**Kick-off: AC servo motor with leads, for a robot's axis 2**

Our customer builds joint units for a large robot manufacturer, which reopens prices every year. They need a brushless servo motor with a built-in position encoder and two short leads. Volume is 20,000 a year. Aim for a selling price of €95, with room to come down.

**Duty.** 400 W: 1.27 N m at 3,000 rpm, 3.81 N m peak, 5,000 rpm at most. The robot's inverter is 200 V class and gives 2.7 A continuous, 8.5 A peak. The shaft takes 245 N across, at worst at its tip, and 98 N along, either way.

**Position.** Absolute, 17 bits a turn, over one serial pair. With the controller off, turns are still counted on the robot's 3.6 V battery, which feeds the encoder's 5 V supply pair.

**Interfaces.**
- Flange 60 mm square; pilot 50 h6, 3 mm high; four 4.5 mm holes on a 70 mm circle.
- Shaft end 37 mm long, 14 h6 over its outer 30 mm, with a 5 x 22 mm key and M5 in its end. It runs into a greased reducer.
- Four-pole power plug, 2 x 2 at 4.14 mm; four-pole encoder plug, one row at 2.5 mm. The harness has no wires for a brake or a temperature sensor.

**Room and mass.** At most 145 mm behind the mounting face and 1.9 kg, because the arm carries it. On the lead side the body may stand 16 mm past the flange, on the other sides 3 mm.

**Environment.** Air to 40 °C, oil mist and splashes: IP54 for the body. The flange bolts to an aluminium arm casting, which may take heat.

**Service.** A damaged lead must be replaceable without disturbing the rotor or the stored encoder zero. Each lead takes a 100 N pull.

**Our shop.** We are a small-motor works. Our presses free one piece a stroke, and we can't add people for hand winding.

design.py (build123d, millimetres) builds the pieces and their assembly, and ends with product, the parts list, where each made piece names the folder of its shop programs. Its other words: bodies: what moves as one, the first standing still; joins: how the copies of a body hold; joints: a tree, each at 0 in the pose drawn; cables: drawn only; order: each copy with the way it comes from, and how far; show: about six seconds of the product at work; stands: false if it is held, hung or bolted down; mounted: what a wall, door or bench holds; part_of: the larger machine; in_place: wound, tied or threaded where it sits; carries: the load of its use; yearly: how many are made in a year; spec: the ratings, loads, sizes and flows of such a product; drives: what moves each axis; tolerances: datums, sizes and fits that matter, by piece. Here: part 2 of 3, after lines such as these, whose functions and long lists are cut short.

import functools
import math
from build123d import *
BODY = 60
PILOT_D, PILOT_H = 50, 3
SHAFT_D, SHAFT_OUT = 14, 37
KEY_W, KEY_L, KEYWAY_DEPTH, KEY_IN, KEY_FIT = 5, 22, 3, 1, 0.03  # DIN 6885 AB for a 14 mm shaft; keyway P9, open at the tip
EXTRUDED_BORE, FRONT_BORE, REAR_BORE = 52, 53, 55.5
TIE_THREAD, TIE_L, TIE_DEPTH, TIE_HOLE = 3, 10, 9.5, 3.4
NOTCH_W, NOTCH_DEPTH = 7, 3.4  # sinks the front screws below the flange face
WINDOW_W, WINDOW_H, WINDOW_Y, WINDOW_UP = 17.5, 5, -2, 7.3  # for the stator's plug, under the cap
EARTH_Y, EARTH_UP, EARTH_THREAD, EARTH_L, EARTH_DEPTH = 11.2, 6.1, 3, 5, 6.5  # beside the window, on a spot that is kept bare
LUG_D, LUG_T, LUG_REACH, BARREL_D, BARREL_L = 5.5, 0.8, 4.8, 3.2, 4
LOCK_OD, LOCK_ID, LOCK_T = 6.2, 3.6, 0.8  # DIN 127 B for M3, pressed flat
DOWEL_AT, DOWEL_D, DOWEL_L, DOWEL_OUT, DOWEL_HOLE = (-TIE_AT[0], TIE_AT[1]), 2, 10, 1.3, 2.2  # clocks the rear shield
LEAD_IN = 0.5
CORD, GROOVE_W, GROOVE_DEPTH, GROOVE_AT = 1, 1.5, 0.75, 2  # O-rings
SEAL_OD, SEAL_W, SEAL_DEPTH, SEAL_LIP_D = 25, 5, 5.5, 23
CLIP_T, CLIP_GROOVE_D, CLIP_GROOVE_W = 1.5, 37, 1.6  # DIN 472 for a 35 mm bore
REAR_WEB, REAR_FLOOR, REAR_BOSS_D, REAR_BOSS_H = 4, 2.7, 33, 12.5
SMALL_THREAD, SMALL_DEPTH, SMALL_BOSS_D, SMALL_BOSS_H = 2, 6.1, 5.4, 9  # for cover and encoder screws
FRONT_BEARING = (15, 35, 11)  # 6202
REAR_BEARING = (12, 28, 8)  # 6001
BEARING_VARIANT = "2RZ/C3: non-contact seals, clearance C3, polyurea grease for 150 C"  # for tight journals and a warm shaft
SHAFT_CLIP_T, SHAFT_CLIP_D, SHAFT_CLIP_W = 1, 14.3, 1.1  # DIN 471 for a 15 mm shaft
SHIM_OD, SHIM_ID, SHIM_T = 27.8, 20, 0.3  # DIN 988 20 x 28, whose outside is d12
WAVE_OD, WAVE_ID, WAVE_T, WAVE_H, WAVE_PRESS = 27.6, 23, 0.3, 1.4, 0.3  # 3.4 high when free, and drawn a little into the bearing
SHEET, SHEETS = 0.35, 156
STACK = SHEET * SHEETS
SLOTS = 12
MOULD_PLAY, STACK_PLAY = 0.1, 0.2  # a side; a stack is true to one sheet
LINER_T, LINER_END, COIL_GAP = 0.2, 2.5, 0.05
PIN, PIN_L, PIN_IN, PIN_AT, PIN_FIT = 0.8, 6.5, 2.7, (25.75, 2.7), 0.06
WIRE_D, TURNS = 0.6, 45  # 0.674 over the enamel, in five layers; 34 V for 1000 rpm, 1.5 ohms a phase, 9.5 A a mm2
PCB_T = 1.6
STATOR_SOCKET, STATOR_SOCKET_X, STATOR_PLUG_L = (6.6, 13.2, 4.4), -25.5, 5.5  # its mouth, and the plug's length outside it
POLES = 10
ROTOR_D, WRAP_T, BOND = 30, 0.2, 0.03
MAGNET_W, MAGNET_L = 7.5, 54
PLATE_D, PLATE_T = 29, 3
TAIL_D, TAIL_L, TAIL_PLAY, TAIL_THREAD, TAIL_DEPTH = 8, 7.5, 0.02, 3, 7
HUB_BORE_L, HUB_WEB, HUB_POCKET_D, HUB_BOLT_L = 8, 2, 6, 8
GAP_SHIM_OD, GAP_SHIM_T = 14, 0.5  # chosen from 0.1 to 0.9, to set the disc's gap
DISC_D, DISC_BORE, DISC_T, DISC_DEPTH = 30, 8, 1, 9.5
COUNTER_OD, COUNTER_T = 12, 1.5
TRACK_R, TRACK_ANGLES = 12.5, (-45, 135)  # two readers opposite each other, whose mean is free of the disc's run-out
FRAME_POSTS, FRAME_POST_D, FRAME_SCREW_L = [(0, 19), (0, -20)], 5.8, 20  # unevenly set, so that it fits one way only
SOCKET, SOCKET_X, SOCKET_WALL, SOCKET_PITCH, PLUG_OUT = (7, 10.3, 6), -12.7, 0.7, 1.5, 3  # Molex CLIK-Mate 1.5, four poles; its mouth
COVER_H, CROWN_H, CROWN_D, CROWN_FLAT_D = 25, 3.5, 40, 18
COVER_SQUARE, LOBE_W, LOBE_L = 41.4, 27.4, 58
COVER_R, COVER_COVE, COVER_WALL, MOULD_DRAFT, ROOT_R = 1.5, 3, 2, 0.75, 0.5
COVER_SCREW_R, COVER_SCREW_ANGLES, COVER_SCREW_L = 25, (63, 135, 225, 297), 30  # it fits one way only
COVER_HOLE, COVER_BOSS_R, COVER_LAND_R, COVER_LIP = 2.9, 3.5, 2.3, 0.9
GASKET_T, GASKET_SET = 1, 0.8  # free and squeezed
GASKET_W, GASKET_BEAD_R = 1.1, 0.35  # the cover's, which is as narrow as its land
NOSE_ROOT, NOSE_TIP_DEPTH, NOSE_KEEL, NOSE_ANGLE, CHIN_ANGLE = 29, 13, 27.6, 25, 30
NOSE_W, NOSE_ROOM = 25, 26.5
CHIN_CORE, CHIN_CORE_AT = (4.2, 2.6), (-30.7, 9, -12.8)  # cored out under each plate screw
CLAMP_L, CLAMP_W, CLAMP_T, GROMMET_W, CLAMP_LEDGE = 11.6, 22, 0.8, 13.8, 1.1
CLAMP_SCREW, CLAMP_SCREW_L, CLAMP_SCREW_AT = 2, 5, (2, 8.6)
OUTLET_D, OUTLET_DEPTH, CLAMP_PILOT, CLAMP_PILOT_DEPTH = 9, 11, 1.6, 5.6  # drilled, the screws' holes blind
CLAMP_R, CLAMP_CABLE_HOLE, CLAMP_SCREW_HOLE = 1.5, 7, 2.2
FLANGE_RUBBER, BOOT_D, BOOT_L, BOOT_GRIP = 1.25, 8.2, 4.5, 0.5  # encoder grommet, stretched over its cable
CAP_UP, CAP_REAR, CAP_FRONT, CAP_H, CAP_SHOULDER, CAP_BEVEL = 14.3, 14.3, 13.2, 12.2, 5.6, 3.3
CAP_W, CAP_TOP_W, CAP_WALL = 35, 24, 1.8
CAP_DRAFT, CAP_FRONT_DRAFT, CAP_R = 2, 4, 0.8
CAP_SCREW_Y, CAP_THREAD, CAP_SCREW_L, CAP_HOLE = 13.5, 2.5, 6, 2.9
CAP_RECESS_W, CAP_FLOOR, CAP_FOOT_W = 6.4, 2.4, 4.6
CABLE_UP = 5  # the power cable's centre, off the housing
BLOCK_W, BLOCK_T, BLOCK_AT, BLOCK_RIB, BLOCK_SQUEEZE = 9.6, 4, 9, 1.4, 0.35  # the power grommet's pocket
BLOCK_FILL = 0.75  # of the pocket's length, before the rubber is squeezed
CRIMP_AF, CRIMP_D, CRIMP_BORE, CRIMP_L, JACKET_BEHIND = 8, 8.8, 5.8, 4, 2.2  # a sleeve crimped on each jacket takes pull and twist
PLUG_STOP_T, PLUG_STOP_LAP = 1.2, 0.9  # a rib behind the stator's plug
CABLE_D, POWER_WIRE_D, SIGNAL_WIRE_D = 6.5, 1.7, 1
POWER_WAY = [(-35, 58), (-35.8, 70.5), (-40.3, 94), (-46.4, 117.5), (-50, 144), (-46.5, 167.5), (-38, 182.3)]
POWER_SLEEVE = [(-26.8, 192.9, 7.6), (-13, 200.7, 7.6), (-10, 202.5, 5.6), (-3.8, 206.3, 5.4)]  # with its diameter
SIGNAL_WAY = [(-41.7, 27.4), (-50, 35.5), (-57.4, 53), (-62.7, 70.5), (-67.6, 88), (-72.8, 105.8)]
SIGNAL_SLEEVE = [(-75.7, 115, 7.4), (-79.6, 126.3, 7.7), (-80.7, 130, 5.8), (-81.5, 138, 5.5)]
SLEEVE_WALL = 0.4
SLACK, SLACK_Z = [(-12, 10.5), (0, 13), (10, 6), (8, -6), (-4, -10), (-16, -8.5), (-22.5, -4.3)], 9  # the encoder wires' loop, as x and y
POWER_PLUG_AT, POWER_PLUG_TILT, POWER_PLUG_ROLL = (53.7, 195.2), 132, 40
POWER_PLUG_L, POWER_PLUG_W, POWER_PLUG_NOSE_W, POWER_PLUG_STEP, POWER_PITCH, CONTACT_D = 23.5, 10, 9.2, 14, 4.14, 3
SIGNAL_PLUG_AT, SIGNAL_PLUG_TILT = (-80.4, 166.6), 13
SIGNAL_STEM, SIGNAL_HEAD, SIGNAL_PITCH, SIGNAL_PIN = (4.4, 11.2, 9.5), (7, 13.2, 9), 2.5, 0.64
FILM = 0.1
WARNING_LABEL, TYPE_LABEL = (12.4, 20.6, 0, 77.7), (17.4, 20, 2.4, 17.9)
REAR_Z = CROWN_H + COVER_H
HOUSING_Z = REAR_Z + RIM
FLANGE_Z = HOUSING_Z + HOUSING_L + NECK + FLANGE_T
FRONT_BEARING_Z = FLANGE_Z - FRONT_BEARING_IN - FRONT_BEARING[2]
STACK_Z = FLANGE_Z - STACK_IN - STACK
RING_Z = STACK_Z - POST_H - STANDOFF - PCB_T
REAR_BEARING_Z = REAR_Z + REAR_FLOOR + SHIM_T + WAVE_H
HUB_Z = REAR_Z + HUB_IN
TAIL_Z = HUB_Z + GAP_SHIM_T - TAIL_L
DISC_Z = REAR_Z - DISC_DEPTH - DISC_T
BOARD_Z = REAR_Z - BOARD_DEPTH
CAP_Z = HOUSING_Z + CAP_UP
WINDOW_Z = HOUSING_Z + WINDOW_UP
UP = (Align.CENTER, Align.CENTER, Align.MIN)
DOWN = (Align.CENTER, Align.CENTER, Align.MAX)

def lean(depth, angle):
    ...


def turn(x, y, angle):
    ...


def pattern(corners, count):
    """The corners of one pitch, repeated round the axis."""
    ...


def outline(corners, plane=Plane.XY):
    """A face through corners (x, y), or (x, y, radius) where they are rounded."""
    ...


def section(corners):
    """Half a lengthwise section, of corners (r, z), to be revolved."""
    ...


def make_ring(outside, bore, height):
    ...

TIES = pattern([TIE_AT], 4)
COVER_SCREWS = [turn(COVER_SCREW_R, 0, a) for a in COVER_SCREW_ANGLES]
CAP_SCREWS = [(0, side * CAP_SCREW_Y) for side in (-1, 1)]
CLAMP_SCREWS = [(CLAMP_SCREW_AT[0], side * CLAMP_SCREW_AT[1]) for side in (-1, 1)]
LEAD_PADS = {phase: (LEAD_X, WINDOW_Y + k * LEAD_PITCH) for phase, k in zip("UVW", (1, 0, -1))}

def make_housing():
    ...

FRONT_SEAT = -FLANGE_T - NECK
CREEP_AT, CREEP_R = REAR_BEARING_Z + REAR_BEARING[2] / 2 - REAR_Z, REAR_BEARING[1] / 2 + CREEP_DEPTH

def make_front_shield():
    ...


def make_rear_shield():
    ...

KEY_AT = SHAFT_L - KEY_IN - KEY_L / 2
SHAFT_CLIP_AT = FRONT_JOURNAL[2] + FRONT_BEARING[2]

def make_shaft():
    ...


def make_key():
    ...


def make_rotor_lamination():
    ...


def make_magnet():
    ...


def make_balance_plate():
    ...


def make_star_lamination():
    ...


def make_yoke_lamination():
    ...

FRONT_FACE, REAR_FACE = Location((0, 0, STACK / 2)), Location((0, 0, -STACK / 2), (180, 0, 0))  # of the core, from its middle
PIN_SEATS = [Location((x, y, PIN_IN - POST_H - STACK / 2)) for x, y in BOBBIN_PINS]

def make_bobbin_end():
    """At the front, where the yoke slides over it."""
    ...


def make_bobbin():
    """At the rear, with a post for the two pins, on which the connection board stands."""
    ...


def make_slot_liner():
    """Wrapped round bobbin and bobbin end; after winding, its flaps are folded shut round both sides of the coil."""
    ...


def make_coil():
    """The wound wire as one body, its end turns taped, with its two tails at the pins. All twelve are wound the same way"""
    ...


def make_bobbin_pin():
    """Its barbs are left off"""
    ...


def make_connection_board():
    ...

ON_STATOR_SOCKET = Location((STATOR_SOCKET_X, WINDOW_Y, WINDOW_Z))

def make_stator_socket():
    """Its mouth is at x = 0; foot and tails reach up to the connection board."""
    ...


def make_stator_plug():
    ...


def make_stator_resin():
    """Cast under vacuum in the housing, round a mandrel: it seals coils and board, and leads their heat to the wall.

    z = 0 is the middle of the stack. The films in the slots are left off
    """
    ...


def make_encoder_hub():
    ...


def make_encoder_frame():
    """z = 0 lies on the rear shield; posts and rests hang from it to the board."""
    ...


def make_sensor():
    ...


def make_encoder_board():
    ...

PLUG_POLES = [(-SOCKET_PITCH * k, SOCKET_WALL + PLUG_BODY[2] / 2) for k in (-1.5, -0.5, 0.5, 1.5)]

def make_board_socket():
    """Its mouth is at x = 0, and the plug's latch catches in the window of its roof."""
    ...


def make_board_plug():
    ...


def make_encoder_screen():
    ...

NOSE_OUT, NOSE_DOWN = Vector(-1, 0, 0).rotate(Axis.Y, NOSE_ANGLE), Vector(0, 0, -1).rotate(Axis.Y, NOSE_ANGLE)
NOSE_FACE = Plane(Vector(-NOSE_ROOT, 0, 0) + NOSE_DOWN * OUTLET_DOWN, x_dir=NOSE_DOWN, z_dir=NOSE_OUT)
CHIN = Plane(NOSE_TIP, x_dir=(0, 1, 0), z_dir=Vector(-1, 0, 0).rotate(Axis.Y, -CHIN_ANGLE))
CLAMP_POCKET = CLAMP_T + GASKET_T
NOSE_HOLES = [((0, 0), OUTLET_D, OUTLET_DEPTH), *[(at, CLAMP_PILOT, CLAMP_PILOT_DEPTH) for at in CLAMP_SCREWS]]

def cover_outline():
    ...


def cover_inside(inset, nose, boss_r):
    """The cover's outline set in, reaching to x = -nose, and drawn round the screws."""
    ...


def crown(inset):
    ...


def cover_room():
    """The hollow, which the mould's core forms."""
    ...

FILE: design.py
def outlet_room():
    """The pockets for plate and grommet, and under their window the chin's hollow; all open toward the rim."""
    top, bottom = [NOSE_FACE.offset(-CLAMP_POCKET).from_local_coords((side * OUTLET_D / 2, 0, 0)).X for side in (-1, 1)]
    with BuildPart() as room:
        with BuildSketch():
            with Locations(((top + bottom) / 2, 0)):
                RectangleRounded(top - bottom, GROMMET_W - 2 * CLAMP_LEDGE, 0.8)
        extrude(amount=-COVER_H, taper=MOULD_DRAFT)
        split(bisect_by=CHIN.offset(-COVER_WALL), keep=Keep.BOTTOM)
        for depth, width in ((CLAMP_T, CLAMP_W + 0.3), (CLAMP_POCKET, GROMMET_W)):
            for rise in (0, depth + 0.5):
                longer, play = lean(rise, 90 - NOSE_ANGLE + MOULD_DRAFT), 2 * lean(rise, 4)
                with BuildSketch(NOSE_FACE.offset(rise - depth)):
                    with Locations((-longer / 2, 0)):
                        RectangleRounded(CLAMP_L + 0.3 + play + longer, width + play, CLAMP_R)
            loft()
    return room.part


def cover_skin():
    with BuildPart() as nose:
        with BuildSketch():
            Rectangle(BODY, NOSE_W, align=(Align.MAX, Align.CENTER))
        extrude(amount=-NOSE_KEEL, taper=MOULD_DRAFT)
        split(bisect_by=NOSE_FACE, keep=Keep.BOTTOM)
        split(bisect_by=CHIN, keep=Keep.BOTTOM)
        fillet([e for e in nose.edges() if e.center().Z < -NOSE_TIP_DEPTH + 0.1 and e.center().X < -1], 0.8)
        with BuildSketch(Plane.XY.offset(-NOSE_KEEL)):
            with Locations(*[(CHIN_CORE_AT[0], side * CHIN_CORE_AT[1]) for side in (-1, 1)]):
                RectangleRounded(*CHIN_CORE, 1)
        extrude(amount=NOSE_KEEL + CHIN_CORE_AT[2], taper=MOULD_DRAFT, mode=Mode.SUBTRACT)
    with BuildPart() as skin:
        with BuildSketch():
            add(cover_outline())
        extrude(amount=-COVER_H, taper=MOULD_DRAFT)
        fillet(skin.faces().sort_by(Axis.Z)[0].edges(), LEAD_IN)
        revolve(crown(0), Axis.Z)
        add(nose.part)
    return skin.part


def make_encoder_cover():
    with BuildPart() as cover:
        add(cover_skin())
        add(cover_room(), mode=Mode.SUBTRACT)
        add(outlet_room(), mode=Mode.SUBTRACT)
        for at, d, depth in NOSE_HOLES:
            hole = section([(0, 0), (d / 2, 0), (d / 2, -depth), (0, -depth - lean(d / 2, 31))])
            place = NOSE_FACE.location * Location(at)
            revolve(place * hole, Axis(place.position, NOSE_OUT), mode=Mode.SUBTRACT)
    return cover.part


def cover_gasket_outline():
    with BuildSketch() as sketch:
        add(cover_inside(COVER_LIP + 0.2, NOSE_ROOT - COVER_LIP - 0.2, COVER_LAND_R + 0.2))
        offset(sketch.sketch, -GASKET_W, mode=Mode.SUBTRACT)
    return sketch.sketch


def make_cover_gasket():
    """Its flat back, at z = 0, is glued to the cover's land, and its bead bears on the shield."""
    with BuildPart() as gasket:
        extrude(cover_gasket_outline(), GASKET_T, dir=(0, 0, -1))
        fillet(gasket.faces().sort_by(Axis.Z)[0].edges(), GASKET_BEAD_R)
    return gasket.part


def make_cable_plate():
    with BuildPart() as plate:
        with BuildSketch():
            RectangleRounded(CLAMP_L, CLAMP_W, CLAMP_R)
        extrude(amount=CLAMP_T)
        Hole(CLAMP_CABLE_HOLE / 2)
        with Locations(*CLAMP_SCREWS):
            Hole(CLAMP_SCREW_HOLE / 2)
    return plate.part


def make_encoder_grommet():
    """z = 0 lies under the cable plate."""
    with BuildPart() as grommet:
        with BuildSketch():
            RectangleRounded(CLAMP_L, GROMMET_W - 0.3, CLAMP_R)
        extrude(amount=-FLANGE_RUBBER)
        Cylinder(BOOT_D / 2, BOOT_L - CLAMP_T, align=DOWN)
        Hole((CABLE_D - BOOT_GRIP) / 2)
    return grommet.part


# Power cap; z = 0 is its rim

CAP_CABLE = CABLE_UP - GASKET_SET
HOLDER_AT = BLOCK_AT - BLOCK_T / 2 - BLOCK_RIB  # the rib between crimped sleeve and grommet begins here
CRIMP_ROOM = (CRIMP_L + 0.2, CRIMP_AF + 0.2)  # the sleeve's pocket, whose sides lie on two of its flats
CRIMP_AT = HOLDER_AT - CRIMP_ROOM[0] / 2


def cap_body(wall):
    """The outer shape, or with a wall the hollow."""
    half, top, high = CAP_W / 2 - wall, CAP_TOP_W / 2 - wall / 2, CAP_H - wall
    rear, front, shoulder = wall - CAP_REAR, CAP_FRONT - wall, CAP_SHOULDER - wall / 3
    side = half - lean(shoulder, CAP_DRAFT)
    with BuildPart() as body:
        extrude(outline([(-half, 0), (half, 0), (side, shoulder), (top, high), (-top, high), (-side, shoulder)], Plane.YZ), CAP_W, both=True)
        extrude(outline([(rear, 0), (front, 0), (front - lean(high, CAP_FRONT_DRAFT), high), (rear + CAP_BEVEL - wall / 4, high),
                         (rear + lean(shoulder, CAP_DRAFT), shoulder)], Plane.XZ), CAP_W, both=True, mode=Mode.INTERSECT)
        fillet([e for e in body.edges() if e.center().Z > 0.1], CAP_R)
    return body.part


def side_slots(width, plane=Plane.XY):
    """From each cap screw out to the side."""
    with BuildSketch(plane) as sketch:
        with Locations(*[(x, y + math.copysign(CAP_RECESS_W / 2, y)) for x, y in CAP_SCREWS]):
            SlotCenterToCenter(CAP_RECESS_W, width, rotation=90)
    return sketch.sketch


def arch(width, x, spread):
    """Round over the power cable, and spreading down past the rim."""
    with BuildSketch(Plane.YZ.offset(x)) as sketch:
        with Locations((0, CAP_CABLE)):
            Circle(width / 2)
        Polygon((-width / 2 - spread, -1), (width / 2 + spread, -1), (width / 2, CAP_CABLE), (-width / 2, CAP_CABLE), align=None)
    return sketch.sketch


def cap_skin():
    with BuildPart() as skin:
        add(cap_body(0))
        extrude(side_slots(CAP_RECESS_W + 0.2, Plane.XY.offset(CAP_H)), CAP_FLOOR - CAP_H, taper=CAP_DRAFT / 2, mode=Mode.SUBTRACT)
    return skin.part


def make_power_cap():
    spread = lean(CAP_CABLE + 1, CAP_DRAFT)
    rear_rib, stop_end = HOLDER_AT - CRIMP_ROOM[0] - BLOCK_RIB, WINDOW_UP - CAP_UP - STATOR_SOCKET[2] / 2 + PLUG_STOP_LAP
    stop_z = -BODY / 2 - GASKET_SET - STATOR_SOCKET_X + STATOR_PLUG_L + 0.3
    with BuildPart() as hollow:
        add(cap_body(CAP_WALL))
        extrude(side_slots(CAP_RECESS_W + 2 * CAP_WALL, Plane.XY.offset(CAP_H)), -CAP_H, taper=CAP_DRAFT / 2, mode=Mode.SUBTRACT)
        for start, width in ((HOLDER_AT, BLOCK_W + 2 * CAP_WALL), (rear_rib, CRIMP_ROOM[1] + 2 * CAP_WALL)):
            with BuildSketch(Plane.XY.offset(CAP_H)):
                with Locations((start - lean(CAP_H, MOULD_DRAFT), 0)):
                    Rectangle(CAP_FRONT, width, align=(Align.MIN, Align.CENTER))
            extrude(amount=-CAP_H, taper=MOULD_DRAFT, mode=Mode.SUBTRACT)
        with BuildSketch(Plane.XY.offset(CAP_H)):
            with Locations((stop_end + lean(CAP_H, MOULD_DRAFT), WINDOW_Y)):
                Rectangle(CAP_REAR, PLUG_STOP_T + 2 * lean(CAP_H, MOULD_DRAFT), align=(Align.MAX, Align.CENTER))
        extrude(amount=stop_z - CAP_H, taper=MOULD_DRAFT, mode=Mode.SUBTRACT)
    with BuildPart() as crimp_pocket:
        with BuildSketch(Plane.XY.offset(CAP_CABLE + CRIMP_D / 2 + MOULD_PLAY)):
            with Locations((CRIMP_AT, 0)):
                Rectangle(*[size - MOULD_PLAY for size in CRIMP_ROOM])
        extrude(amount=-CAP_H, taper=-MOULD_DRAFT)
    with BuildPart() as pocket:
        extrude(arch(BLOCK_W, BLOCK_AT, spread), BLOCK_T, both=True)
        with BuildSketch():
            with Locations((BLOCK_AT, 0)):
                Rectangle(BLOCK_T + 2 * lean(CAP_CABLE, MOULD_DRAFT), CAP_W)
        extrude(amount=CAP_H, taper=MOULD_DRAFT, mode=Mode.INTERSECT)
    with BuildPart() as feet:  # they stand on the housing and set the gasket's squeeze
        extrude(side_slots(CAP_FOOT_W), -GASKET_SET)
        Box(CAP_W, CAP_W - 1, CAP_W, mode=Mode.INTERSECT)
    with BuildPart() as cap:
        add(cap_skin())
        add([hollow.part, pocket.part, crimp_pocket.part], mode=Mode.SUBTRACT)
        extrude(arch(CABLE_D + 0.3, rear_rib - 1, spread), CAP_FRONT + CAP_REAR, mode=Mode.SUBTRACT)
        add(feet.part)
        with Locations(*CAP_SCREWS):
            Hole(CAP_HOLE / 2)
    return cap.part


def cap_gasket_outline():
    """Open round the window, the earth lug and the crimped sleeve."""
    earth, window, lug = EARTH_UP - CAP_UP, WINDOW_UP - CAP_UP, LUG_D + 0.5
    with BuildSketch() as sketch:
        with Locations((-CAP_REAR, 0)):
            RectangleRounded(CAP_REAR + CAP_FRONT, CAP_W, CAP_R, align=(Align.MIN, Align.CENTER))
        with Locations((earth - lug / 2, 0)):
            RectangleRounded(HOLDER_AT - earth + lug / 2, BLOCK_W + 2 * CAP_WALL + 1, 1.5, align=(Align.MIN, Align.CENTER), mode=Mode.SUBTRACT)
        with Locations((window, WINDOW_Y)):
            SlotOverall(WINDOW_W + 0.4, WINDOW_H + 0.4, rotation=90, mode=Mode.SUBTRACT)
        with Locations((earth, EARTH_Y / 2)):
            SlotCenterToCenter(EARTH_Y, lug, rotation=90, mode=Mode.SUBTRACT)
        add(side_slots(CAP_FOOT_W + 0.4), mode=Mode.SUBTRACT)
    return sketch.sketch


def make_cap_gasket():
    with BuildPart() as gasket:
        extrude(cap_gasket_outline(), GASKET_T)
    return gasket.part


def make_power_grommet():
    """z runs along the cable, and +x toward the housing."""
    with BuildPart() as grommet:
        with BuildSketch():
            Circle(BLOCK_W / 2 + BLOCK_SQUEEZE)
            Rectangle(CAP_CABLE + BLOCK_SQUEEZE, BLOCK_W + 2 * BLOCK_SQUEEZE, align=(Align.MIN, Align.CENTER))
        extrude(amount=BLOCK_FILL * BLOCK_T / 2, both=True)
        split(bisect_by=Plane.YZ.offset(CAP_CABLE + BLOCK_SQUEEZE), keep=Keep.BOTTOM)
        Hole(CABLE_D / 2)
    return grommet.part


def make_label(width, height):
    with BuildPart() as label:
        with BuildSketch():
            RectangleRounded(width, height, 0.6)
        extrude(amount=FILM)
    return label.part


def make_warning_label():
    return make_label(*WARNING_LABEL[:2])


def make_type_label():
    return make_label(*TYPE_LABEL[:2])


# Standard parts

def make_cap_screw(d, length):
    """ISO 4762"""
    head, key = {2: (3.8, 1.5), 3: (5.5, 2.5)}[d]
    with BuildPart() as screw:
        Cylinder(head / 2, d, align=UP)
        Cylinder(d / 2, length, align=DOWN)
        chamfer([*screw.faces().sort_by(Axis.Z)[0].edges(), *screw.faces().sort_by(Axis.Z)[-1].edges()], d / 10)
        with BuildSketch(Plane.XY.offset(d)):
            RegularPolygon(key / 2, 6, major_radius=False)
        extrude(amount=-0.55 * d, mode=Mode.SUBTRACT)
    return screw.part


def make_pan_screw(d, length):
    """ISO 7045, or at 2 mm a pointed screw for plastics."""
    head, high = {2: (3.8, 1.66), 2.5: (5, 2.1), 3: (5.6, 2.4)}[d]
    point = (0.8 * d, 0.4 * d) if d == CLAMP_SCREW else (d / 8, d / 8)
    with BuildPart() as screw:
        revolve(section([(0, high), (head / 2, high, high / 2), (head / 2, 0), (d / 2, 0), (d / 2, point[0] - length), (d / 2 - point[1], -length), (0, -length)]), Axis.Z)
        with BuildSketch(Plane.XY.offset(high)):
            Rectangle(d, d / 4)
            Rectangle(d / 4, d)
        extrude(amount=-high / 2, mode=Mode.SUBTRACT)
    return screw.part


def balls(bore, outside, width):
    """The path of the balls, where it dips into the inner ring's race: its radius, the balls' radius, and its height."""
    return (bore + outside) / 4, 0.14 * (outside - bore), width / 2


def make_inner_ring(bore, outside, width):
    path, ball, middle = balls(bore, outside, width)
    with BuildPart() as ring:
        add(make_ring(bore + 0.32 * (outside - bore), bore, width))
        with Locations((0, 0, middle)):
            Torus(path, ball + 0.03, mode=Mode.SUBTRACT)
    return ring.part


def make_outer_ring(bore, outside, width):
    """With the balls and both seals, which lie 0.3 below its faces."""
    path, ball, middle = balls(bore, outside, width)
    inner, land = (bore + 0.32 * (outside - bore)) / 2 + 0.05, (bore + 0.68 * (outside - bore)) / 2
    with BuildPart() as ring:
        revolve(section([(inner, 0.3), (land, 0.3), (land, 0), (outside / 2, 0, 0.5), (outside / 2, width, 0.5), (land, width), (land, width - 0.3), (inner, width - 0.3)]), Axis.Z)
        with Locations((0, 0, middle)):
            Torus(path, ball)
    return ring.part


def make_o_ring(bore):
    with BuildPart() as ring:
        Torus(bore / 2 + CORD / 2, CORD / 2)
    return ring.part


def make_circlip():
    """DIN 472 35 x 1.5, sprung into its groove."""
    lug, back, hole, gap, outer = 5.4, 3.4, 2.5, 6.8, CLIP_GROOVE_D / 2
    reach, across = outer - lug + hole, gap / 2 + hole
    angle = math.asin(across / reach)
    with BuildPart() as ring:
        with BuildSketch() as flat:
            Circle(outer + back)
            with Locations((0, -0.2 * back)):
                Circle(outer - 0.8 * back, mode=Mode.SUBTRACT)
            with Locations(Rotation(0, 0, math.degrees(angle))):
                with Locations((-gap / 4, -outer)):
                    Rectangle(2 * hole + gap / 2, 2 * lug)
            mirror(about=Plane.YZ)
            Circle(outer, mode=Mode.INTERSECT)
            Rectangle(gap, 2 * outer, align=(Align.CENTER, Align.MAX), mode=Mode.SUBTRACT)
            fillet(flat.vertices(), 0.2 * back)
            with Locations(*[(side * across, -reach * math.cos(angle)) for side in (-1, 1)]):
                Circle(hole / 2, mode=Mode.SUBTRACT)
        extrude(amount=CLIP_T)
    return ring.part


def make_shaft_circlip():
    """DIN 471 15 x 1, sprung into its groove."""
    lug, lug_w, back, hole, gap, inner = 3.6, 3.4, 2.2, 1.7, 3.3, SHAFT_CLIP_D / 2
    across = gap / 2 + lug_w / 2
    with BuildPart() as ring:
        with BuildSketch() as flat:
            with Locations((0, 0.2 * back)):
                Circle(inner + 0.8 * back)
            with Locations((-across, -0.6 * inner), (across, -0.6 * inner)):
                Rectangle(lug_w, inner + lug, align=(Align.CENTER, Align.MAX))
            Circle(inner + lug, mode=Mode.INTERSECT)
            Circle(inner, mode=Mode.SUBTRACT)
            Rectangle(gap, inner + 2 * lug, align=(Align.CENTER, Align.MAX), mode=Mode.SUBTRACT)
            fillet(flat.vertices(), 0.15 * back)
            with Locations(*[(side * across, -math.sqrt((inner + lug - hole) ** 2 - across ** 2)) for side in (-1, 1)]):
                Circle(hole / 2, mode=Mode.SUBTRACT)
        extrude(amount=SHAFT_CLIP_T)
    return ring.part


def make_spring_pin():
    """ISO 8752, closed up in its hole."""
    wall, slot = 0.4, 0.24
    with BuildPart() as pin:
        Cylinder(DOWEL_D / 2, DOWEL_L, align=UP)
        chamfer(pin.edges().filter_by(GeomType.CIRCLE), wall / 2)
        Hole(DOWEL_D / 2 - wall)
        Box(slot, DOWEL_D, DOWEL_L, align=(Align.CENTER, Align.MAX, Align.MIN), mode=Mode.SUBTRACT)
    return pin.part


def make_wave_washer():
    wave, angles = (WAVE_H + WAVE_PRESS - WAVE_T) / 2, [math.radians(10 * i) for i in range(36)]
    rims = [Edge.make_spline([(d / 2 * math.cos(a), d / 2 * math.sin(a), wave + wave * math.cos(3 * a)) for a in angles], periodic=True) for d in (WAVE_ID, WAVE_OD)]
    with BuildPart() as washer:
        extrude(Face.make_surface_from_curves(*rims), amount=WAVE_T, dir=(0, 0, 1))
    return washer.part


def make_shaft_seal():
    """z = 0 is the side toward the bearing; the sprung lip faces the reducer's grease."""
    r, h, w = FRONT_BEARING[0] / 2, (SEAL_OD - FRONT_BEARING[0]) / 2, SEAL_W
    case = [(0.93, 0), (1, 0.1), (1, 0.9), (0.93, 1), (0.76, 1), (0.72, 0.95), (0.72, 0.28)]
    lip = [(0.3, 0.28), (0.25, 0.42), (0.3, 0.56), (0.3, 0.76), (0.36, 0.8), (0.36, 0.88), (0.3, 0.95), (0.23, 0.95), (0, 0.72), (0.205, 0.28), (0.22, 0)]
    with BuildPart() as seal:
        revolve(section([(r + a * h, b * w) for a, b in case] + [(r + a * w, b * w) for a, b in lip]), Axis.Z)
        with Locations((0, 0, 0.66 * w)):
            Torus(r + 0.34 * w, 0.07 * w)
    return seal.part


def make_earth_lug():
    """A flag terminal: the barrel lies across the tongue's end."""
    with BuildPart() as lug:
        with BuildSketch():
            Circle(LUG_D / 2)
            Rectangle(LUG_REACH, BARREL_L, align=(Align.MIN, Align.CENTER))
            Circle(EARTH_THREAD / 2 + 0.1, mode=Mode.SUBTRACT)
        extrude(amount=LUG_T)
        with Locations(Location((LUG_REACH, 0, BARREL_D / 2 + 0.05), (90, 0, 0))):
            Cylinder(BARREL_D / 2, BARREL_L)
            Hole(POWER_WIRE_D / 2)
    return lug.part


def make_lock_washer():
    with BuildPart() as washer:
        add(make_ring(LOCK_OD, LOCK_ID, LOCK_T))
        with Locations(Location((LOCK_OD / 2, 0, LOCK_T / 2), (30, 0, 0))):
            Box(LOCK_OD / 2, 0.25, 4 * LOCK_T, mode=Mode.SUBTRACT)
    return washer.part


def make_cable_clamp():
    """A round sleeve, crimped to a hexagon that bites into the jacket."""
    with BuildPart() as clamp:
        with BuildSketch():
            RegularPolygon(CRIMP_AF / 2, 6, major_radius=False)
            Circle(CRIMP_D / 2, mode=Mode.INTERSECT)
            Circle(CRIMP_BORE / 2, mode=Mode.SUBTRACT)
        extrude(amount=CRIMP_L / 2, both=True)
    return clamp.part


def tangents(points):
    """The way's direction at each of its points."""
    steps = [(Vector(b) - Vector(a)).normalized() for a, b in zip(points, points[1:])]
    return [steps[0], *[(a + b).normalized() for a, b in zip(steps, steps[1:])], steps[-1]]


def make_sleeve(rows):
    """Shrunk over the jacket's end and down onto the wires; its origin is its wide mouth."""
    centres = [(x - rows[0][0], 0, z - rows[0][1]) for x, z, _ in rows]
    with BuildPart() as sleeve:
        for wall, mode in ((0, Mode.ADD), (SLEEVE_WALL, Mode.SUBTRACT)):
            for centre, way, row in zip(centres, tangents(centres), rows):
                with BuildSketch(Plane(centre, x_dir=(0, 1, 0), z_dir=way)):
                    Circle(row[2] / 2 - wall)
            loft(ruled=True, mode=mode)
    return sleeve.part


POWER_POLES = pattern([(POWER_PITCH / 2, POWER_PITCH / 2)], 4)
SIGNAL_POLES = [(0, SIGNAL_PITCH * k) for k in (-1.5, -0.5, 0.5, 1.5)]


def make_power_plug():
    """Mini-Universal Mate-N-Lok, 2 x 2 poles; the wires enter at z = 0."""
    ear = [(POWER_PLUG_W / 2 - 1, 8), (POWER_PLUG_W / 2, 8), (POWER_PLUG_W / 2 + 2, 11.5), (POWER_PLUG_W / 2 + 2, 13), (POWER_PLUG_W / 2 - 1, 15.5)]
    with BuildPart() as plug:
        for width, length in ((POWER_PLUG_W, POWER_PLUG_STEP), (POWER_PLUG_NOSE_W, POWER_PLUG_L)):
            with BuildSketch():
                RectangleRounded(width, width, 0.6)
            extrude(amount=length)
        for side in (-1, 1):  # latching ears
            extrude(outline([(side * x, z) for x, z in ear], Plane.XZ), 3.5, both=True)
        with Locations(*[(0, side * POWER_PLUG_W / 2, 0) for side in (-1, 1)]):  # flutes between the poles
            Box(1, 1.8, POWER_PLUG_L, align=UP, mode=Mode.SUBTRACT)
        with Locations(*POWER_POLES):
            Hole(CONTACT_D / 2)
    return plug.part


def make_power_contact():
    with BuildPart() as contact:
        revolve(section([(POWER_WIRE_D / 2, 3), (CONTACT_D / 2, 3), (CONTACT_D / 2, 12), (1, 13), (1, POWER_PLUG_L - 2), (0.7, POWER_PLUG_L - 2),
                         (0.7, 13), (0, 13), (0, 7), (POWER_WIRE_D / 2, 7)]), Axis.Z)
    return contact.part


def make_signal_plug():
    """JST SM, one row of four pins; the wires enter at z = 0."""
    stem, (thick, wide, deep) = SIGNAL_STEM[2], SIGNAL_HEAD
    latch = [(-3, 9), (-4.2, 9), (-4.5, 4.5), (-5.3, 4.5), (-5.7, 10), (-5.4, 15), (-3, 15), (-3, 14), (-4, 14), (-4, 11), (-3, 11)]
    with BuildPart() as plug:
        Box(*SIGNAL_STEM, align=UP)
        with Locations((0.4, 0, 0)):
            Box(SIGNAL_STEM[0] + 0.8, SIGNAL_STEM[1], 0.8, align=UP)
        with Locations((0, 0, stem - 0.5)):
            Box(thick, wide, deep + 0.5, align=UP)
        extrude(outline(latch, Plane.XZ), 2.5, both=True)
        with Locations((0, 0, stem + deep)):
            Box(thick - 2.4, wide - 2, deep - 2.5, align=DOWN, mode=Mode.SUBTRACT)
            Box(thick - 2.8, wide, 3.5, align=DOWN, mode=Mode.SUBTRACT)
        with Locations(*SIGNAL_POLES):
            Box(SIGNAL_PIN, SIGNAL_PIN, stem + deep, align=UP, mode=Mode.SUBTRACT)
            Box(1.8, 1.8, stem - 1, align=UP, mode=Mode.SUBTRACT)
    return plug.part


def make_signal_pin():
    with BuildPart() as pin:
        with Locations((0, 0, 3)):
            Box(1.8, 1.8, SIGNAL_STEM[2] - 4, align=UP)
            Box(SIGNAL_PIN, SIGNAL_PIN, SIGNAL_STEM[2] + SIGNAL_HEAD[2] - 4, align=UP)
    return pin.part


# Places in the motor

FLIP = Rotation(180, 0, 0)
TEETH = [Location((0, 0, STACK_Z + STACK / 2), (0, 0, 360 / SLOTS * k)) for k in range(SLOTS)]
LAYERS = [Location((0, 0, STACK_Z + SHEET * k)) for k in range(SHEETS)]
ON_CAP = Plane((-BODY / 2 - GASKET_SET, 0, CAP_Z), x_dir=(0, 0, 1), z_dir=(-1, 0, 0)).location
ON_NOSE = Location((0, 0, REAR_Z)) * NOSE_FACE.location
ON_LUG = Plane((-BODY / 2, EARTH_Y, HOUSING_Z + EARTH_UP), x_dir=(0, -1, 0), z_dir=(-1, 0, 0)).location
ON_SOCKET = Location((SOCKET_X, 0, BOARD_Z - PCB_T)) * FLIP
ON_POWER_PLUG = Location((POWER_PLUG_AT[0], 0, POWER_PLUG_AT[1]), (0, POWER_PLUG_TILT, POWER_PLUG_ROLL))
ON_SIGNAL_PLUG = Location((SIGNAL_PLUG_AT[0], 0, SIGNAL_PLUG_AT[1]), (0, SIGNAL_PLUG_TILT, 0))
FRONT_RING_D, REAR_RING_D = FRONT_BORE - 2 * GROOVE_DEPTH, REAR_BORE - 2 * GROOVE_DEPTH

if __name__ == "__main__":
    star, yoke, rotor_sheet = make_star_lamination(), make_yoke_lamination(), make_rotor_lamination()
    bobbin, coil, pin, magnet, plate = make_bobbin(), make_coil(), make_bobbin_pin(), make_magnet(), make_balance_plate()
    tie_screw, cover_screw = make_cap_screw(TIE_THREAD, TIE_L), make_cap_screw(SMALL_THREAD, COVER_SCREW_L)
    frame_screw, cap_screw = make_cap_screw(SMALL_THREAD, FRAME_SCREW_L), make_pan_screw(CAP_THREAD, CAP_SCREW_L)
    plate_screw, contact, signal_pin = make_pan_screw(CLAMP_SCREW, CLAMP_SCREW_L), make_power_contact(), make_signal_pin()
    bobbin_end, liner, sensor, cable_clamp = make_bobbin_end(), make_slot_liner(), make_sensor(), make_cable_clamp()
    assembly = Compound(children=[
        Location((0, 0, HOUSING_Z)) * make_housing(),  # Housing-1
        Location((0, 0, FLANGE_Z)) * make_front_shield(),  # Front shield-1
        Location((0, 0, REAR_Z)) * make_rear_shield(),  # Rear shield-1
        *[Location((x, y, FLANGE_Z - NOTCH_DEPTH)) * tie_screw for x, y in TIES],  # Shield screw, thread lock
        *[Location((x, y, REAR_Z)) * FLIP * tie_screw for x, y in TIES],  # Shield screw, thread lock
        Location((0, 0, FLANGE_Z + FRONT_SEAT - GROOVE_AT - GROOVE_W / 2)) * make_o_ring(FRONT_RING_D),  # Front O-ring-1
        Location((0, 0, HOUSING_Z + GROOVE_AT + GROOVE_W / 2)) * make_o_ring(REAR_RING_D),  # Rear O-ring-1
        Location((*DOWEL_AT, HOUSING_Z - DOWEL_OUT)) * make_spring_pin(),  # Spring pin-1
        Location((0, 0, FLANGE_Z + PILOT_H - SEAL_DEPTH)) * make_shaft_seal(),  # Shaft seal-1
        Location((0, 0, FRONT_BEARING_Z)) * make_outer_ring(*FRONT_BEARING),  # Front bearing outer ring-1
        Location((0, 0, FRONT_BEARING_Z)) * make_inner_ring(*FRONT_BEARING),  # Front bearing inner ring-1
        Location((0, 0, FRONT_BEARING_Z - CLIP_GROOVE_W)) * make_circlip(),  # Circlip-1
        Location((0, 0, TAIL_Z + SHAFT_CLIP_AT)) * make_shaft_circlip(),  # Shaft circlip-1
        Location((0, 0, REAR_Z + CREEP_AT)) * make_o_ring(REAR_BEARING[1]),  # Bearing O-ring-1
        Location((0, 0, REAR_BEARING_Z)) * make_outer_ring(*REAR_BEARING),  # Rear bearing outer ring-1
        Location((0, 0, REAR_BEARING_Z)) * make_inner_ring(*REAR_BEARING),  # Rear bearing inner ring-1
        Location((0, 0, REAR_BEARING_Z - WAVE_H)) * make_wave_washer(),  # Wave washer-1
        Location((0, 0, REAR_Z + REAR_FLOOR)) * make_ring(SHIM_OD, SHIM_ID, SHIM_T),  # Shim-1
        *[place * star for place in LAYERS],  # Stator star lamination
        *[place * yoke for place in LAYERS],  # Stator yoke lamination
        *[place * REAR_FACE * bobbin for place in TEETH],  # Bobbin
        *[place * FRONT_FACE * bobbin_end for place in TEETH],  # Bobbin end
        *[place * liner for place in TEETH],  # Slot liner
        *[place * coil for place in TEETH],  # Stator coil

        *[place * seat * pin for place in TEETH for seat in PIN_SEATS],  # Bobbin pin
        Location((0, 0, RING_Z)) * make_connection_board(),  # Connection board-1
        ON_STATOR_SOCKET * make_stator_socket(),  # Stator socket-1
        ON_STATOR_SOCKET * make_stator_plug(),  # Stator plug-1
        TEETH[0] * make_stator_resin(),  # Stator resin-1
        Location((0, 0, TAIL_Z)) * make_shaft(),  # Shaft-1
        Plane((0, KEYWAY_DEPTH - SHAFT_D / 2, TAIL_Z + KEY_AT), x_dir=(0, 0, -1), z_dir=(0, -1, 0)).location * make_key(),  # Key-1
        *[place * rotor_sheet for place in LAYERS],  # Rotor lamination
        *[Location((0, 0, STACK_Z + STACK - MAGNET_L - BOND), (0, 0, 360 / POLES * k)) * magnet for k in range(POLES)],  # Rotor magnet
        Location((0, 0, STACK_Z)) * make_ring(ROTOR_D, ROTOR_D - 2 * WRAP_T, STACK),  # Rotor wrap-1
        *[Location((0, 0, z)) * plate for z in (STACK_Z + STACK, STACK_Z - PLATE_T)],  # Balance plate
        Location((0, 0, HUB_Z)) * make_ring(GAP_SHIM_OD, TAIL_D, GAP_SHIM_T),  # Gap shim-1
        Location((0, 0, HUB_Z)) * make_encoder_hub(),  # Encoder hub-1
        Location((0, 0, HUB_Z - HUB_BORE_L - HUB_WEB)) * FLIP * make_cap_screw(TAIL_THREAD, HUB_BOLT_L),  # Hub bolt, thread lock-1
        Location((0, 0, DISC_Z)) * make_ring(DISC_D, DISC_BORE, DISC_T),  # Encoder disc-1
        Location((0, 0, DISC_Z - COUNTER_T)) * make_ring(COUNTER_OD, DISC_BORE, COUNTER_T),  # Counter magnet-1
        Location((0, 0, REAR_Z)) * make_encoder_frame(),  # Encoder frame-1
        *[Location((*turn(TRACK_R, 0, a), BOARD_Z), (0, 0, a)) * sensor for a in TRACK_ANGLES],  # Encoder sensor
        Location((0, 0, BOARD_Z)) * FLIP * make_encoder_board(),  # Encoder board-1
        ON_SOCKET * make_board_socket(),  # Board socket-1
        ON_SOCKET * make_board_plug(),  # Board plug-1
        *[Location((x, y, BOARD_Z - PCB_T)) * FLIP * frame_screw for x, y in FRAME_POSTS],  # Encoder screw, thread lock
        Location((0, 0, REAR_Z)) * make_encoder_cover(),  # Encoder cover-1
        Location((0, 0, CROWN_H + COVER_WALL)) * make_encoder_screen(),  # Encoder screen-1
        Location((0, 0, REAR_Z - GASKET_T)) * FLIP * make_cover_gasket(),  # Cover gasket-1
        *[Location((x, y, CROWN_H)) * FLIP * cover_screw for x, y in COVER_SCREWS],  # Cover screw, thread lock
        ON_NOSE * Location((0, 0, -CLAMP_T)) * make_encoder_grommet(),  # Encoder grommet-1
        ON_NOSE * Location((0, 0, -CLAMP_T)) * make_cable_plate(),  # Cable plate-1
        *[ON_NOSE * Location(at) * plate_screw for at in CLAMP_SCREWS],  # Plate screw
        ON_NOSE * Location((0, 0, -BOOT_L - CRIMP_L / 2)) * cable_clamp,  # Cable clamp-1
        ON_CAP * make_power_cap(),  # Power cap-1
        ON_CAP * Location((0, 0, -GASKET_SET)) * make_cap_gasket(),  # Cap gasket-1
        *[ON_CAP * Location((x, y, CAP_FLOOR)) * cap_screw for x, y in CAP_SCREWS],  # Cap screw, thread lock
        Location((-BODY / 2 - CABLE_UP, 0, CAP_Z + BLOCK_AT)) * make_power_grommet(),  # Power grommet-1
        Location((-BODY / 2 - CABLE_UP, 0, CAP_Z + CRIMP_AT)) * cable_clamp,  # Cable clamp-2
        ON_LUG * make_earth_lug(),  # Earth lug-1
        ON_LUG * Location((0, 0, LUG_T)) * make_lock_washer(),  # Lock washer-1
        ON_LUG * Location((0, 0, LUG_T + LOCK_T)) * make_pan_screw(EARTH_THREAD, EARTH_L),  # Earth screw-1
        Location((POWER_SLEEVE[0][0], 0, POWER_SLEEVE[0][1])) * make_sleeve(POWER_SLEEVE),  # Power sleeve-1
        Location((SIGNAL_SLEEVE[0][0], 0, SIGNAL_SLEEVE[0][1])) * make_sleeve(SIGNAL_SLEEVE),  # Encoder sleeve-1
        ON_POWER_PLUG * make_power_plug(),  # Power plug-1
        *[ON_POWER_PLUG * Location(at) * contact for at in POWER_POLES],  # Power contact
        ON_SIGNAL_PLUG * make_signal_plug(),  # Encoder plug-1
        *[ON_SIGNAL_PLUG * Location(at) * signal_pin for at in SIGNAL_POLES],  # Encoder plug pin
        Location((WARNING_LABEL[2], -BODY / 2, WARNING_LABEL[3]), (90, 0, 0)) * make_warning_label(),  # Warning label-1
        Location((TYPE_LABEL[2], lean(REAR_Z - TYPE_LABEL[3], MOULD_DRAFT) - LOBE_L / 2, TYPE_LABEL[3]), (90 + MOULD_DRAFT, 0, 0)) * make_type_label(),  # Type label-1
    ])


# Leads

def cable(d, finish, points):
    points = [tuple(p) for p in points]
    return {"d": d, "finish": finish, "through": [["stator", [round(v, 2) for v in p], [round(v, 3) for v in way]] for p, way in zip(points, tangents(points))]}


def on(place, x, y, z):
    return tuple((place * Location((x, y, z))).position)


def flat(rows, dx=0, dy=0):
    return [(x + dx, dy, z) for x, z, *_ in rows]


def in_sleeve(rows, across, y):
    """A wire's way from the jacket's end to the sleeve's narrow mouth."""
    centres = flat(rows)
    return [Vector(c) + way.cross(Vector(0, -1, 0)) * across + Vector(0, y, 0) for c, way in zip(centres, tangents(centres))][1::2]


POWER_X, POWER_END = -BODY / 2 - CABLE_UP, CAP_Z + CRIMP_AT - CRIMP_L / 2 - JACKET_BEHIND
SIGNAL_END = BOOT_L + CRIMP_L + JACKET_BEHIND
CORE, SIGNAL_CORE = POWER_WIRE_D / 2 + 0.05, SIGNAL_WIRE_D / 2 + 0.05
POWER_WIRES = {  # colour, place in the sleeve, way through the air, pole of the plug, place in the cap
    "U": ("#8c1428 plastic", (-CORE, CORE), [(9.4, 1, 211), (25.6, -1, 208.9), (43.2, 0, 202.1)], 1, (-CORE, CORE)),
    "V": ("#d8d8d8 plastic", (-CORE, -CORE), [(8, -1, 210), (27, 1.2, 208.6), (43, -1.5, 201.3)], 2, (-CORE, -CORE)),
    "W": ("black plastic", (CORE, -CORE), [(9, -1, 208.6), (26, 2.8, 208), (42, 2.5, 201)], 0, (CORE, -CORE)),
    "PE": ("#14783c plastic", (CORE, CORE), [(10, 2.8, 209), (26.7, 1, 205.3), (39, 0, 199.4)], 3, (CORE, CORE))}
SIGNAL_WIRES = {  # colour, place in the sleeve, way through the air
    "+5V": ("#c8ccd8 plastic", (-SIGNAL_CORE, -SIGNAL_CORE), [(-84, -1.5, 147), (-83.5, -2.8, 156.3)]),
    "0V": ("black plastic", (SIGNAL_CORE, -SIGNAL_CORE), [(-84.8, -0.2, 147), (-84.6, -1, 157)]),
    "A": ("#4a5a9a plastic", (SIGNAL_CORE, SIGNAL_CORE), [(-83.8, 0.8, 147.5), (-81.3, 1, 157.5)]),
    "B": ("#4a3c6e plastic", (-SIGNAL_CORE, SIGNAL_CORE), [(-83.2, 2, 147.5), (-79.4, 3, 158.5)])}


def power_wire_inside(name):
    dx, dy = POWER_WIRES[name][4]
    start = (POWER_X + dx, dy, POWER_END)
    if name == "PE":
        mouth, end = [on(ON_LUG, LUG_REACH, side * BARREL_L / 2, BARREL_D / 2 + 0.05) for side in (1, -1)]
        return [start, (mouth[0] - 0.8, mouth[1] - 1.5, mouth[2] + 3), (*mouth[:2], mouth[2] + 0.5), end]
    y, back = LEAD_PADS[name][1], STATOR_SOCKET_X - STATOR_PLUG_L
    return [start, (POWER_X + dx - 0.5, (dy + y) / 2, WINDOW_Z + 3.2), (back - 3, y, WINDOW_Z + 0.4), (back, y, WINDOW_Z), (back + 3, y, WINDOW_Z)]


def power_wire_outside(name):
    _, place, air, pole, _ = POWER_WIRES[name]
    return [*in_sleeve(POWER_SLEEVE, *place), *air, on(ON_POWER_PLUG, *POWER_POLES[pole], 0), on(ON_POWER_PLUG, *POWER_POLES[pole], 5)]


def signal_wire_inside(k):
    """With a loop between board and screen, so that the plug is reached with the cover off."""
    y, (pole_y, pole_z) = 2 * SIGNAL_CORE * (k - 1.5), PLUG_POLES[k]
    loop = [(x + y * x / math.hypot(x, across), across + y * across / math.hypot(x, across), SLACK_Z) for x, across in SLACK]
    return [on(ON_NOSE, 0, -y, -SIGNAL_END), (-19.5, 4.5 + y, 13.5), *loop, *[on(ON_SOCKET, x, pole_y, pole_z) for x in (-2 * PLUG_OUT, -PLUG_OUT, -0.5)]]


def signal_wire_outside(k, name):
    _, place, air = SIGNAL_WIRES[name]
    return [*in_sleeve(SIGNAL_SLEEVE, *place), *air, on(ON_SIGNAL_PLUG, *SIGNAL_POLES[k], 0), on(ON_SIGNAL_PLUG, *SIGNAL_POLES[k], 3)]


# The product

def copies(name, count):
    return [f"{name}-{k + 1}" for k in range(count)]


def put(names, way=None, travel=30):
    return {"put": [names] if isinstance(names, str) else names, **({"from": [round(v, 4) for v in way], "travel": travel} if way else {})}


def group(name, *steps):
    return {"group": name, "steps": list(steps)}


def stack(name, sheets):
    return group(name, put(sheets[0]), *[put(sheet, FRONT, 3) for sheet in sheets[1:]])


def made(folder, material, finish, **more):
    return {"folder": folder, "material": material, "finish": finish, **more}


def bought(name, material, finish, grams, **more):
    return {"bought": name, "material": material, "finish": finish, "grams": grams, **more}


FRONT, BACK, LEFT, NEAR = (0, 0, 1), (0, 0, -1), (-1, 0, 0), (0, -1, 0)
STARS, YOKES, CORES = [copies(name, SHEETS) for name in ("Stator star lamination", "Stator yoke lamination", "Rotor lamination")]
ALONG = slice(7, None, 15)
BOBBINS, COILS, PINS = copies("Bobbin", SLOTS), copies("Stator coil", SLOTS), copies("Bobbin pin", 2 * SLOTS)
BOBBIN_ENDS, LINERS, SENSORS = copies("Bobbin end", SLOTS), copies("Slot liner", SLOTS), copies("Encoder sensor", len(TRACK_ANGLES))
MAGNETS, PLATES, SHIELD_SCREWS = copies("Rotor magnet", POLES), copies("Balance plate", 2), copies("Shield screw, thread lock", 8)
CONTACTS, PLUG_PINS = copies("Power contact", 4), copies("Encoder plug pin", 4)
CORE_STEEL = "electrical steel M270-35A"
POWER_PLUG = "plug Mini-Universal Mate-N-Lok, 4 poles, 600 V 9 A"
SIGNAL_PLUG = "plug JST SM, 4 poles, 250 V 3 A"

product = {
    "name": "AC servo motor, 400 W, for a robot's axis 2",
    "yearly": 20000,
    "part_of": "robot arm",
    "stands": False,
    "mounted": ["Front shield-1"],
    "pieces": {
        "Housing": made("housing", "aluminium 6063-T6", "aluminium"),
        "Front shield": made("front_shield", "aluminium A380", "aluminium"),
        "Rear shield": made("rear_shield", "aluminium A380", "aluminium"),
        "Shaft": made("shaft", "steel C45", "bright steel"),
        "Stator star lamination": made("stator_star_lamination", CORE_STEEL, "steel"),
        "Stator yoke lamination": made("stator_yoke_lamination", CORE_STEEL, "steel"),
        "Rotor lamination": made("rotor_lamination", CORE_STEEL, "steel"),
        "Balance plate": made("balance_plate", "brass C260", "brass"),
        "Bobbin": made("bobbin", "PBT-GF30 V0", "#e6dfc8 plastic"),
        "Bobbin end": made("bobbin_end", "PBT-GF30 V0", "#e6dfc8 plastic"),
        "Connection board": made("connection_board", "FR4", "green plastic"),
        "Encoder hub": made("encoder_hub", "aluminium 6061-T6", "aluminium"),
        "Encoder frame": made("encoder_frame", "PPS-GF40", "#3a3630 plastic"),
        "Encoder board": made("encoder_board", "FR4", "green plastic"),
        "Encoder screen": made("encoder_screen", "galvanised steel DX51D", "zinc steel"),
        "Encoder cover": made("encoder_cover", "PBT-GF30 V0", "black plastic"),
        "Cover gasket": made("cover_gasket", "rubber FKM", "black rubber"),
        "Encoder grommet": made("encoder_grommet", "rubber NBR", "black rubber"),
        "Cable plate": made("cable_plate", "stainless spring steel 301", "stainless steel"),
        "Power cap": made("power_cap", "PBT-GF30 V0", "black plastic"),
        "Cap gasket": made("cap_gasket", "rubber FKM", "grey rubber"),
        "Power grommet": made("power_grommet", "rubber FKM", "black rubber"),
        "Warning label": made("warning_label", "PET", "#9a9c9e plastic"),
        "Type label": made("type_label", "PET", "#c4c6ca plastic"),
        "Stator coil": bought(f"enamelled copper wire {WIRE_D} mm, grade 2, class H, {TURNS} turns", "copper", "copper", 15.9),
        "Slot liner": bought(f"aramid and polyester slot laminate {LINER_T} mm, class F, self-adhesive", "aramid paper", "#e8dcb8 plastic", 0.5),
        "Stator resin": bought("epoxy casting resin, mineral filled, class F, 1 W/mK", "epoxy", "#2c2c2c plastic", 35),
        "Stator socket": bought("board socket, 3 poles at 4.2, keyed, side entry, 300 V 9 A, 125 C", "PA6-GF30", "#e8e2cc plastic", 0.9),
        "Stator plug": bought("plug, 3 poles at 4.2, keyed, with crimp contacts, 300 V 9 A, 125 C", "PA6-GF30", "white plastic", 0.9),
        "Bobbin pin": bought(f"square terminal pin {PIN} x {PIN_L}, barbed, tinned", "phosphor bronze", "tin", 0.04),
        "Rotor magnet": bought("neodymium magnet segment N42SH, nickel plated", "neodymium magnet", "nickel", 8),
        "Rotor wrap": bought("glass banding tape 0.2 mm, resin impregnated", "glass fibre", "#c8b878 plastic", 1.9),
        "Key": bought(f"parallel key DIN6885 AB {KEY_W} x {KEY_W} x {KEY_L}, steel C45", "steel C45", "#4a3c2c steel", 4.2),
        "Front bearing outer ring": {"bought": "BEARING 6202", "variant": BEARING_VARIANT},
        "Front bearing inner ring": {"bought": "BEARING 6202", "variant": BEARING_VARIANT},
        "Rear bearing outer ring": {"bought": "BEARING 6001", "variant": BEARING_VARIANT},
        "Rear bearing inner ring": {"bought": "BEARING 6001", "variant": BEARING_VARIANT},
        "Circlip": bought("bore circlip DIN 472 35 x 1.5, groove 37 x 1.6", "spring steel", "blackened spring steel", 3.3),
        "Shaft circlip": bought("shaft circlip DIN 471 15 x 1, groove 14.3 x 1.1", "spring steel", "blackened spring steel", 0.72),
        "Spring pin": bought(f"slotted spring pin ISO 8752 {DOWEL_D} x {DOWEL_L}, heavy duty, 2.82 kN", "spring steel", "oiled spring steel", 0.15, flexible=True),
        "Wave washer": bought(f"wave spring washer for bearing 6001, {WAVE_OD} x {WAVE_ID} x {WAVE_T}, 40 N at {WAVE_H} high", "spring steel", "bright steel", 0.43, flexible=True),
        "Shim": bought("shim ring 20 x 28 x 0.3, steel, DIN 988", "steel DC01", "steel", 0.7),
        "Gap shim": bought(f"shim ring {TAIL_D} x {GAP_SHIM_OD} x {GAP_SHIM_T}, steel, DIN 988", "steel DC01", "steel", 0.4),
        "Shaft seal": bought(f"rotary shaft seal {FRONT_BEARING[0]} x {SEAL_OD} x {SEAL_W}, type A, fkm", "rubber FKM", "black rubber", 3.7),
        "Front O-ring": {"bought": f"ORING {FRONT_RING_D}x{CORD}", "material": "rubber FKM"},
        "Rear O-ring": {"bought": f"ORING {REAR_RING_D}x{CORD}", "material": "rubber FKM"},
        "Bearing O-ring": {"bought": f"ORING {REAR_BEARING[1]}x{CORD}", "material": "rubber FKM"},
        "Shield screw, thread lock": {"bought": f"ISO4762 M{TIE_THREAD}x{TIE_L}", "finish": "blackened steel"},
        "Cover screw, thread lock": {"bought": f"ISO4762 M{SMALL_THREAD}x{COVER_SCREW_L}", "finish": "blackened steel"},
        "Encoder screw, thread lock": {"bought": f"ISO4762 M{SMALL_THREAD}x{FRAME_SCREW_L}"},
        "Hub bolt, thread lock": {"bought": f"ISO4762 M{TAIL_THREAD}x{HUB_BOLT_L}", "finish": "stainless steel"},
        "Cap screw, thread lock": {"bought": f"ISO7045 M{CAP_THREAD}x{CAP_SCREW_L}", "finish": "blackened steel"},
        "Plate screw": {"bought": f"TAPPING {CLAMP_SCREW}x{CLAMP_SCREW_L}"},
        "Earth screw": {"bought": f"ISO7045 M{EARTH_THREAD}x{EARTH_L}"},
        "Earth lug": bought("bare flag ring terminal 0.5 to 1 mm2, M3", "copper", "tin", 0.45),
        "Lock washer": bought("spring lock washer M3, DIN 127 B, 3.1 x 6.2 x 0.8", "spring steel", "zinc steel", 0.11),
        "Encoder disc": bought("reflective glass encoder disc 30 x 8 x 1, absolute code, 17 bit", "glass", "chrome", 1.6),
        "Counter magnet": bought("ring magnet 12 x 8 x 1.5, magnetised across, samarium cobalt", "samarium cobalt magnet", "nickel", 0.8),
        "Encoder sensor": bought("reflective optical absolute encoder chip with its own light source, 17 bit, SPI, 3.3 V 25 mA, 125 C", "epoxy", "black plastic", 0.05),
        "Board socket": bought("board socket Molex CLIK-Mate 1.5, 4 poles, side entry, 100 V 2 A", "PA6-GF30", "#e8e2cc plastic", 0.4),
        "Board plug": bought("latching plug Molex CLIK-Mate 1.5, 4 poles, for wires of 0.8 to 1.25 mm, 100 V 2 A", "PBT", "white plastic", 0.3),
        "Power plug": bought(POWER_PLUG, "PA6", "#d2c6a6 plastic", 1.8),
        "Power contact": bought(POWER_PLUG, "brass C260", "tin", 0.3),
        "Encoder plug": bought(SIGNAL_PLUG, "PA6", "#e2e2dc plastic", 1),
        "Encoder plug pin": bought(SIGNAL_PLUG, "brass C260", "gold", 0.1),
        "Power sleeve": bought("heat-shrink sleeve 9.5 x 27, polyolefin", "polyolefin", "black rubber", 0.3),
        "Encoder sleeve": bought("heat-shrink sleeve 9.5 x 24, polyolefin", "polyolefin", "black rubber", 0.3),
        "Cable clamp": bought(f"crimp sleeve for {CABLE_D} mm cable, {CRIMP_L} long, tinned brass, 150 N", "brass C260", "tin", 0.95),
    },
    "bodies": {
        "stator": ["Housing-1"],
        "rotor": ["Shaft-1", "Key-1", *CORES, *MAGNETS, "Rotor wrap-1", *PLATES, "Front bearing inner ring-1", "Rear bearing inner ring-1",
                  "Shaft circlip-1", "Gap shim-1", "Encoder hub-1", "Hub bolt, thread lock-1", "Encoder disc-1", "Counter magnet-1"],
    },
    "joins": [
        *[[a, b, "glue"] for sheets in (STARS, YOKES, CORES) for a, b in zip(sheets, sheets[1:])],  # baked bonding varnish
        *[[sheet, "Housing-1", "press"] for sheet in YOKES[ALONG]],  # the housing is shrunk on warm, with retaining compound
        *[[a, b, "press"] for a, b in zip(STARS[ALONG], YOKES[ALONG])],
        *[[name, "Shaft-1", "press"] for name in (*CORES[ALONG], *PLATES, "Front bearing inner ring-1", "Rear bearing inner ring-1")],
        *[[liner, end, "glue"] for ends in (BOBBINS, BOBBIN_ENDS) for liner, end in zip(LINERS, ends)],
        *[[coil, liner, "linked"] for coil, liner in zip(COILS, LINERS)],
        *[["Stator resin-1", other, "glue"] for other in ("Housing-1", *COILS)],
        *[[pin, BOBBINS[k // 2], "press"] for k, pin in enumerate(PINS)],
        *[[pin, other, "solder"] for k, pin in enumerate(PINS) for other in (COILS[k // 2], "Connection board-1")],
        *[[magnet, other, "glue"] for magnet in MAGNETS for other in (PLATES[0], "Rotor wrap-1")],
        ["Key-1", "Shaft-1", "press"], ["Shaft seal-1", "Front shield-1", "press"], ["Circlip-1", "Front shield-1", "snap"], ["Shaft circlip-1", "Shaft-1", "snap"],
        ["Front bearing outer ring-1", "Front shield-1", "glue"], ["Spring pin-1", "Housing-1", "press"],
        ["Encoder disc-1", "Encoder hub-1", "glue"], ["Counter magnet-1", "Encoder hub-1", "glue"],
        ["Cover gasket-1", "Encoder cover-1", "glue"], ["Encoder screen-1", "Encoder cover-1", "glue"],
        *[[name, "Encoder board-1", "solder"] for name in (*SENSORS, "Board socket-1")], ["Board plug-1", "Board socket-1", "snap"],
        ["Stator socket-1", "Connection board-1", "solder"],
        ["Stator plug-1", "Stator socket-1", "press"],  # a friction lock, which is pulled apart by hand
        ["Warning label-1", "Housing-1", "glue"], ["Type label-1", "Encoder cover-1", "glue"],
    ],
    "joints": [{"name": "shaft", "type": "hinge", "on": "stator", "moves": "rotor", "at": [0, 0, FLANGE_Z], "axis": FRONT}],
    "drives": [{"joint": "shaft", "by": [STARS[SHEETS // 2], "Rotor wrap-1"], "rated": 1.27, "peak": 3.81, "speed": 3000 * 6, "brake": False}],
    # The inverter, its overload guard and the stop circuit are the robot controller's.
    # Motor rail: three phases of 200 V from the inverter, 2.7 A rated and 8.5 A peak; power plug (9 A), wires U, V and W of 0.75 mm2,
    #   stator plug and socket (9 A), connection board, bobbin pins, four coils in series a phase, star point on the board.
    # Earth: power plug, green wire, lug and screw on the housing.
    # Encoder rail: 5 V and 0.1 A from the controller; encoder plug, two wires, board plug, encoder board, which feeds both readers.
    # Standby: with the controller off, the robot's 3.6 V battery feeds the same two wires, and the board counts turns on some 20 uA.
    # Data: RS-485 pair from the encoder board through the same lead to the controller's encoder input.
    "cables": [
        cable(CABLE_D, "black rubber", [(POWER_X, 0, POWER_END), (POWER_X, 0, CAP_Z + BLOCK_AT), *flat(POWER_WAY), *flat(POWER_SLEEVE[:2])]),
        *[cable(POWER_WIRE_D, POWER_WIRES[name][0], way(name)) for name in POWER_WIRES for way in (power_wire_inside, power_wire_outside)],
        cable(CABLE_D, "black rubber", [*[on(ON_NOSE, 0, 0, z) for z in (-SIGNAL_END, -BOOT_L, 2)], *flat(SIGNAL_WAY), *flat(SIGNAL_SLEEVE[:2])]),
        *[cable(SIGNAL_WIRE_D, SIGNAL_WIRES[name][0], way) for k, name in enumerate(SIGNAL_WIRES) for way in (signal_wire_inside(k), signal_wire_outside(k, name))],
    ],
    "order": [
        stack("star", STARS), stack("yoke", YOKES), stack("rotor core", CORES),
        *[group(f"tooth coil {k + 1}", put(BOBBINS[k]), put(PINS[2 * k:2 * k + 2], BACK, 8), {"put": [LINERS[k]], "in_place": "wound"},
                put(BOBBIN_ENDS[k], (*turn(-1, 0, 360 / SLOTS * k), 0), 10), {"put": [COILS[k]], "in_place": "wound"}) for k in range(SLOTS)],
        group("board and socket", put("Connection board-1"), put("Stator socket-1", BACK, 8)),
        group("wound stator", put("@star"), *[put(f"@tooth coil {k + 1}", (*turn(1, 0, 360 / SLOTS * k), 0), 12) for k in range(SLOTS)],
              put("@yoke", FRONT, 65), put("@board and socket", BACK, 10)),
        group("magnet rotor", put("Shaft-1"), put(PLATES[0], BACK, 90), put("@rotor core", BACK, 90),
              *[put(magnet, (*turn(1, 0, 360 / POLES * k), 0), 8) for k, magnet in enumerate(MAGNETS)], put(PLATES[1], BACK, 30),
              {"put": ["Rotor wrap-1"], "in_place": "wound"}, put(["Rear bearing inner ring-1", "Rear bearing outer ring-1"], BACK, 25)),
        group("front end", put("Front shield-1"), put(["Front bearing inner ring-1", "Front bearing outer ring-1"], BACK, 20),
              put("Circlip-1", BACK, 10), put("Front O-ring-1", BACK, 15), put("@magnet rotor", BACK, 65), put("Shaft circlip-1", FRONT, 45)),
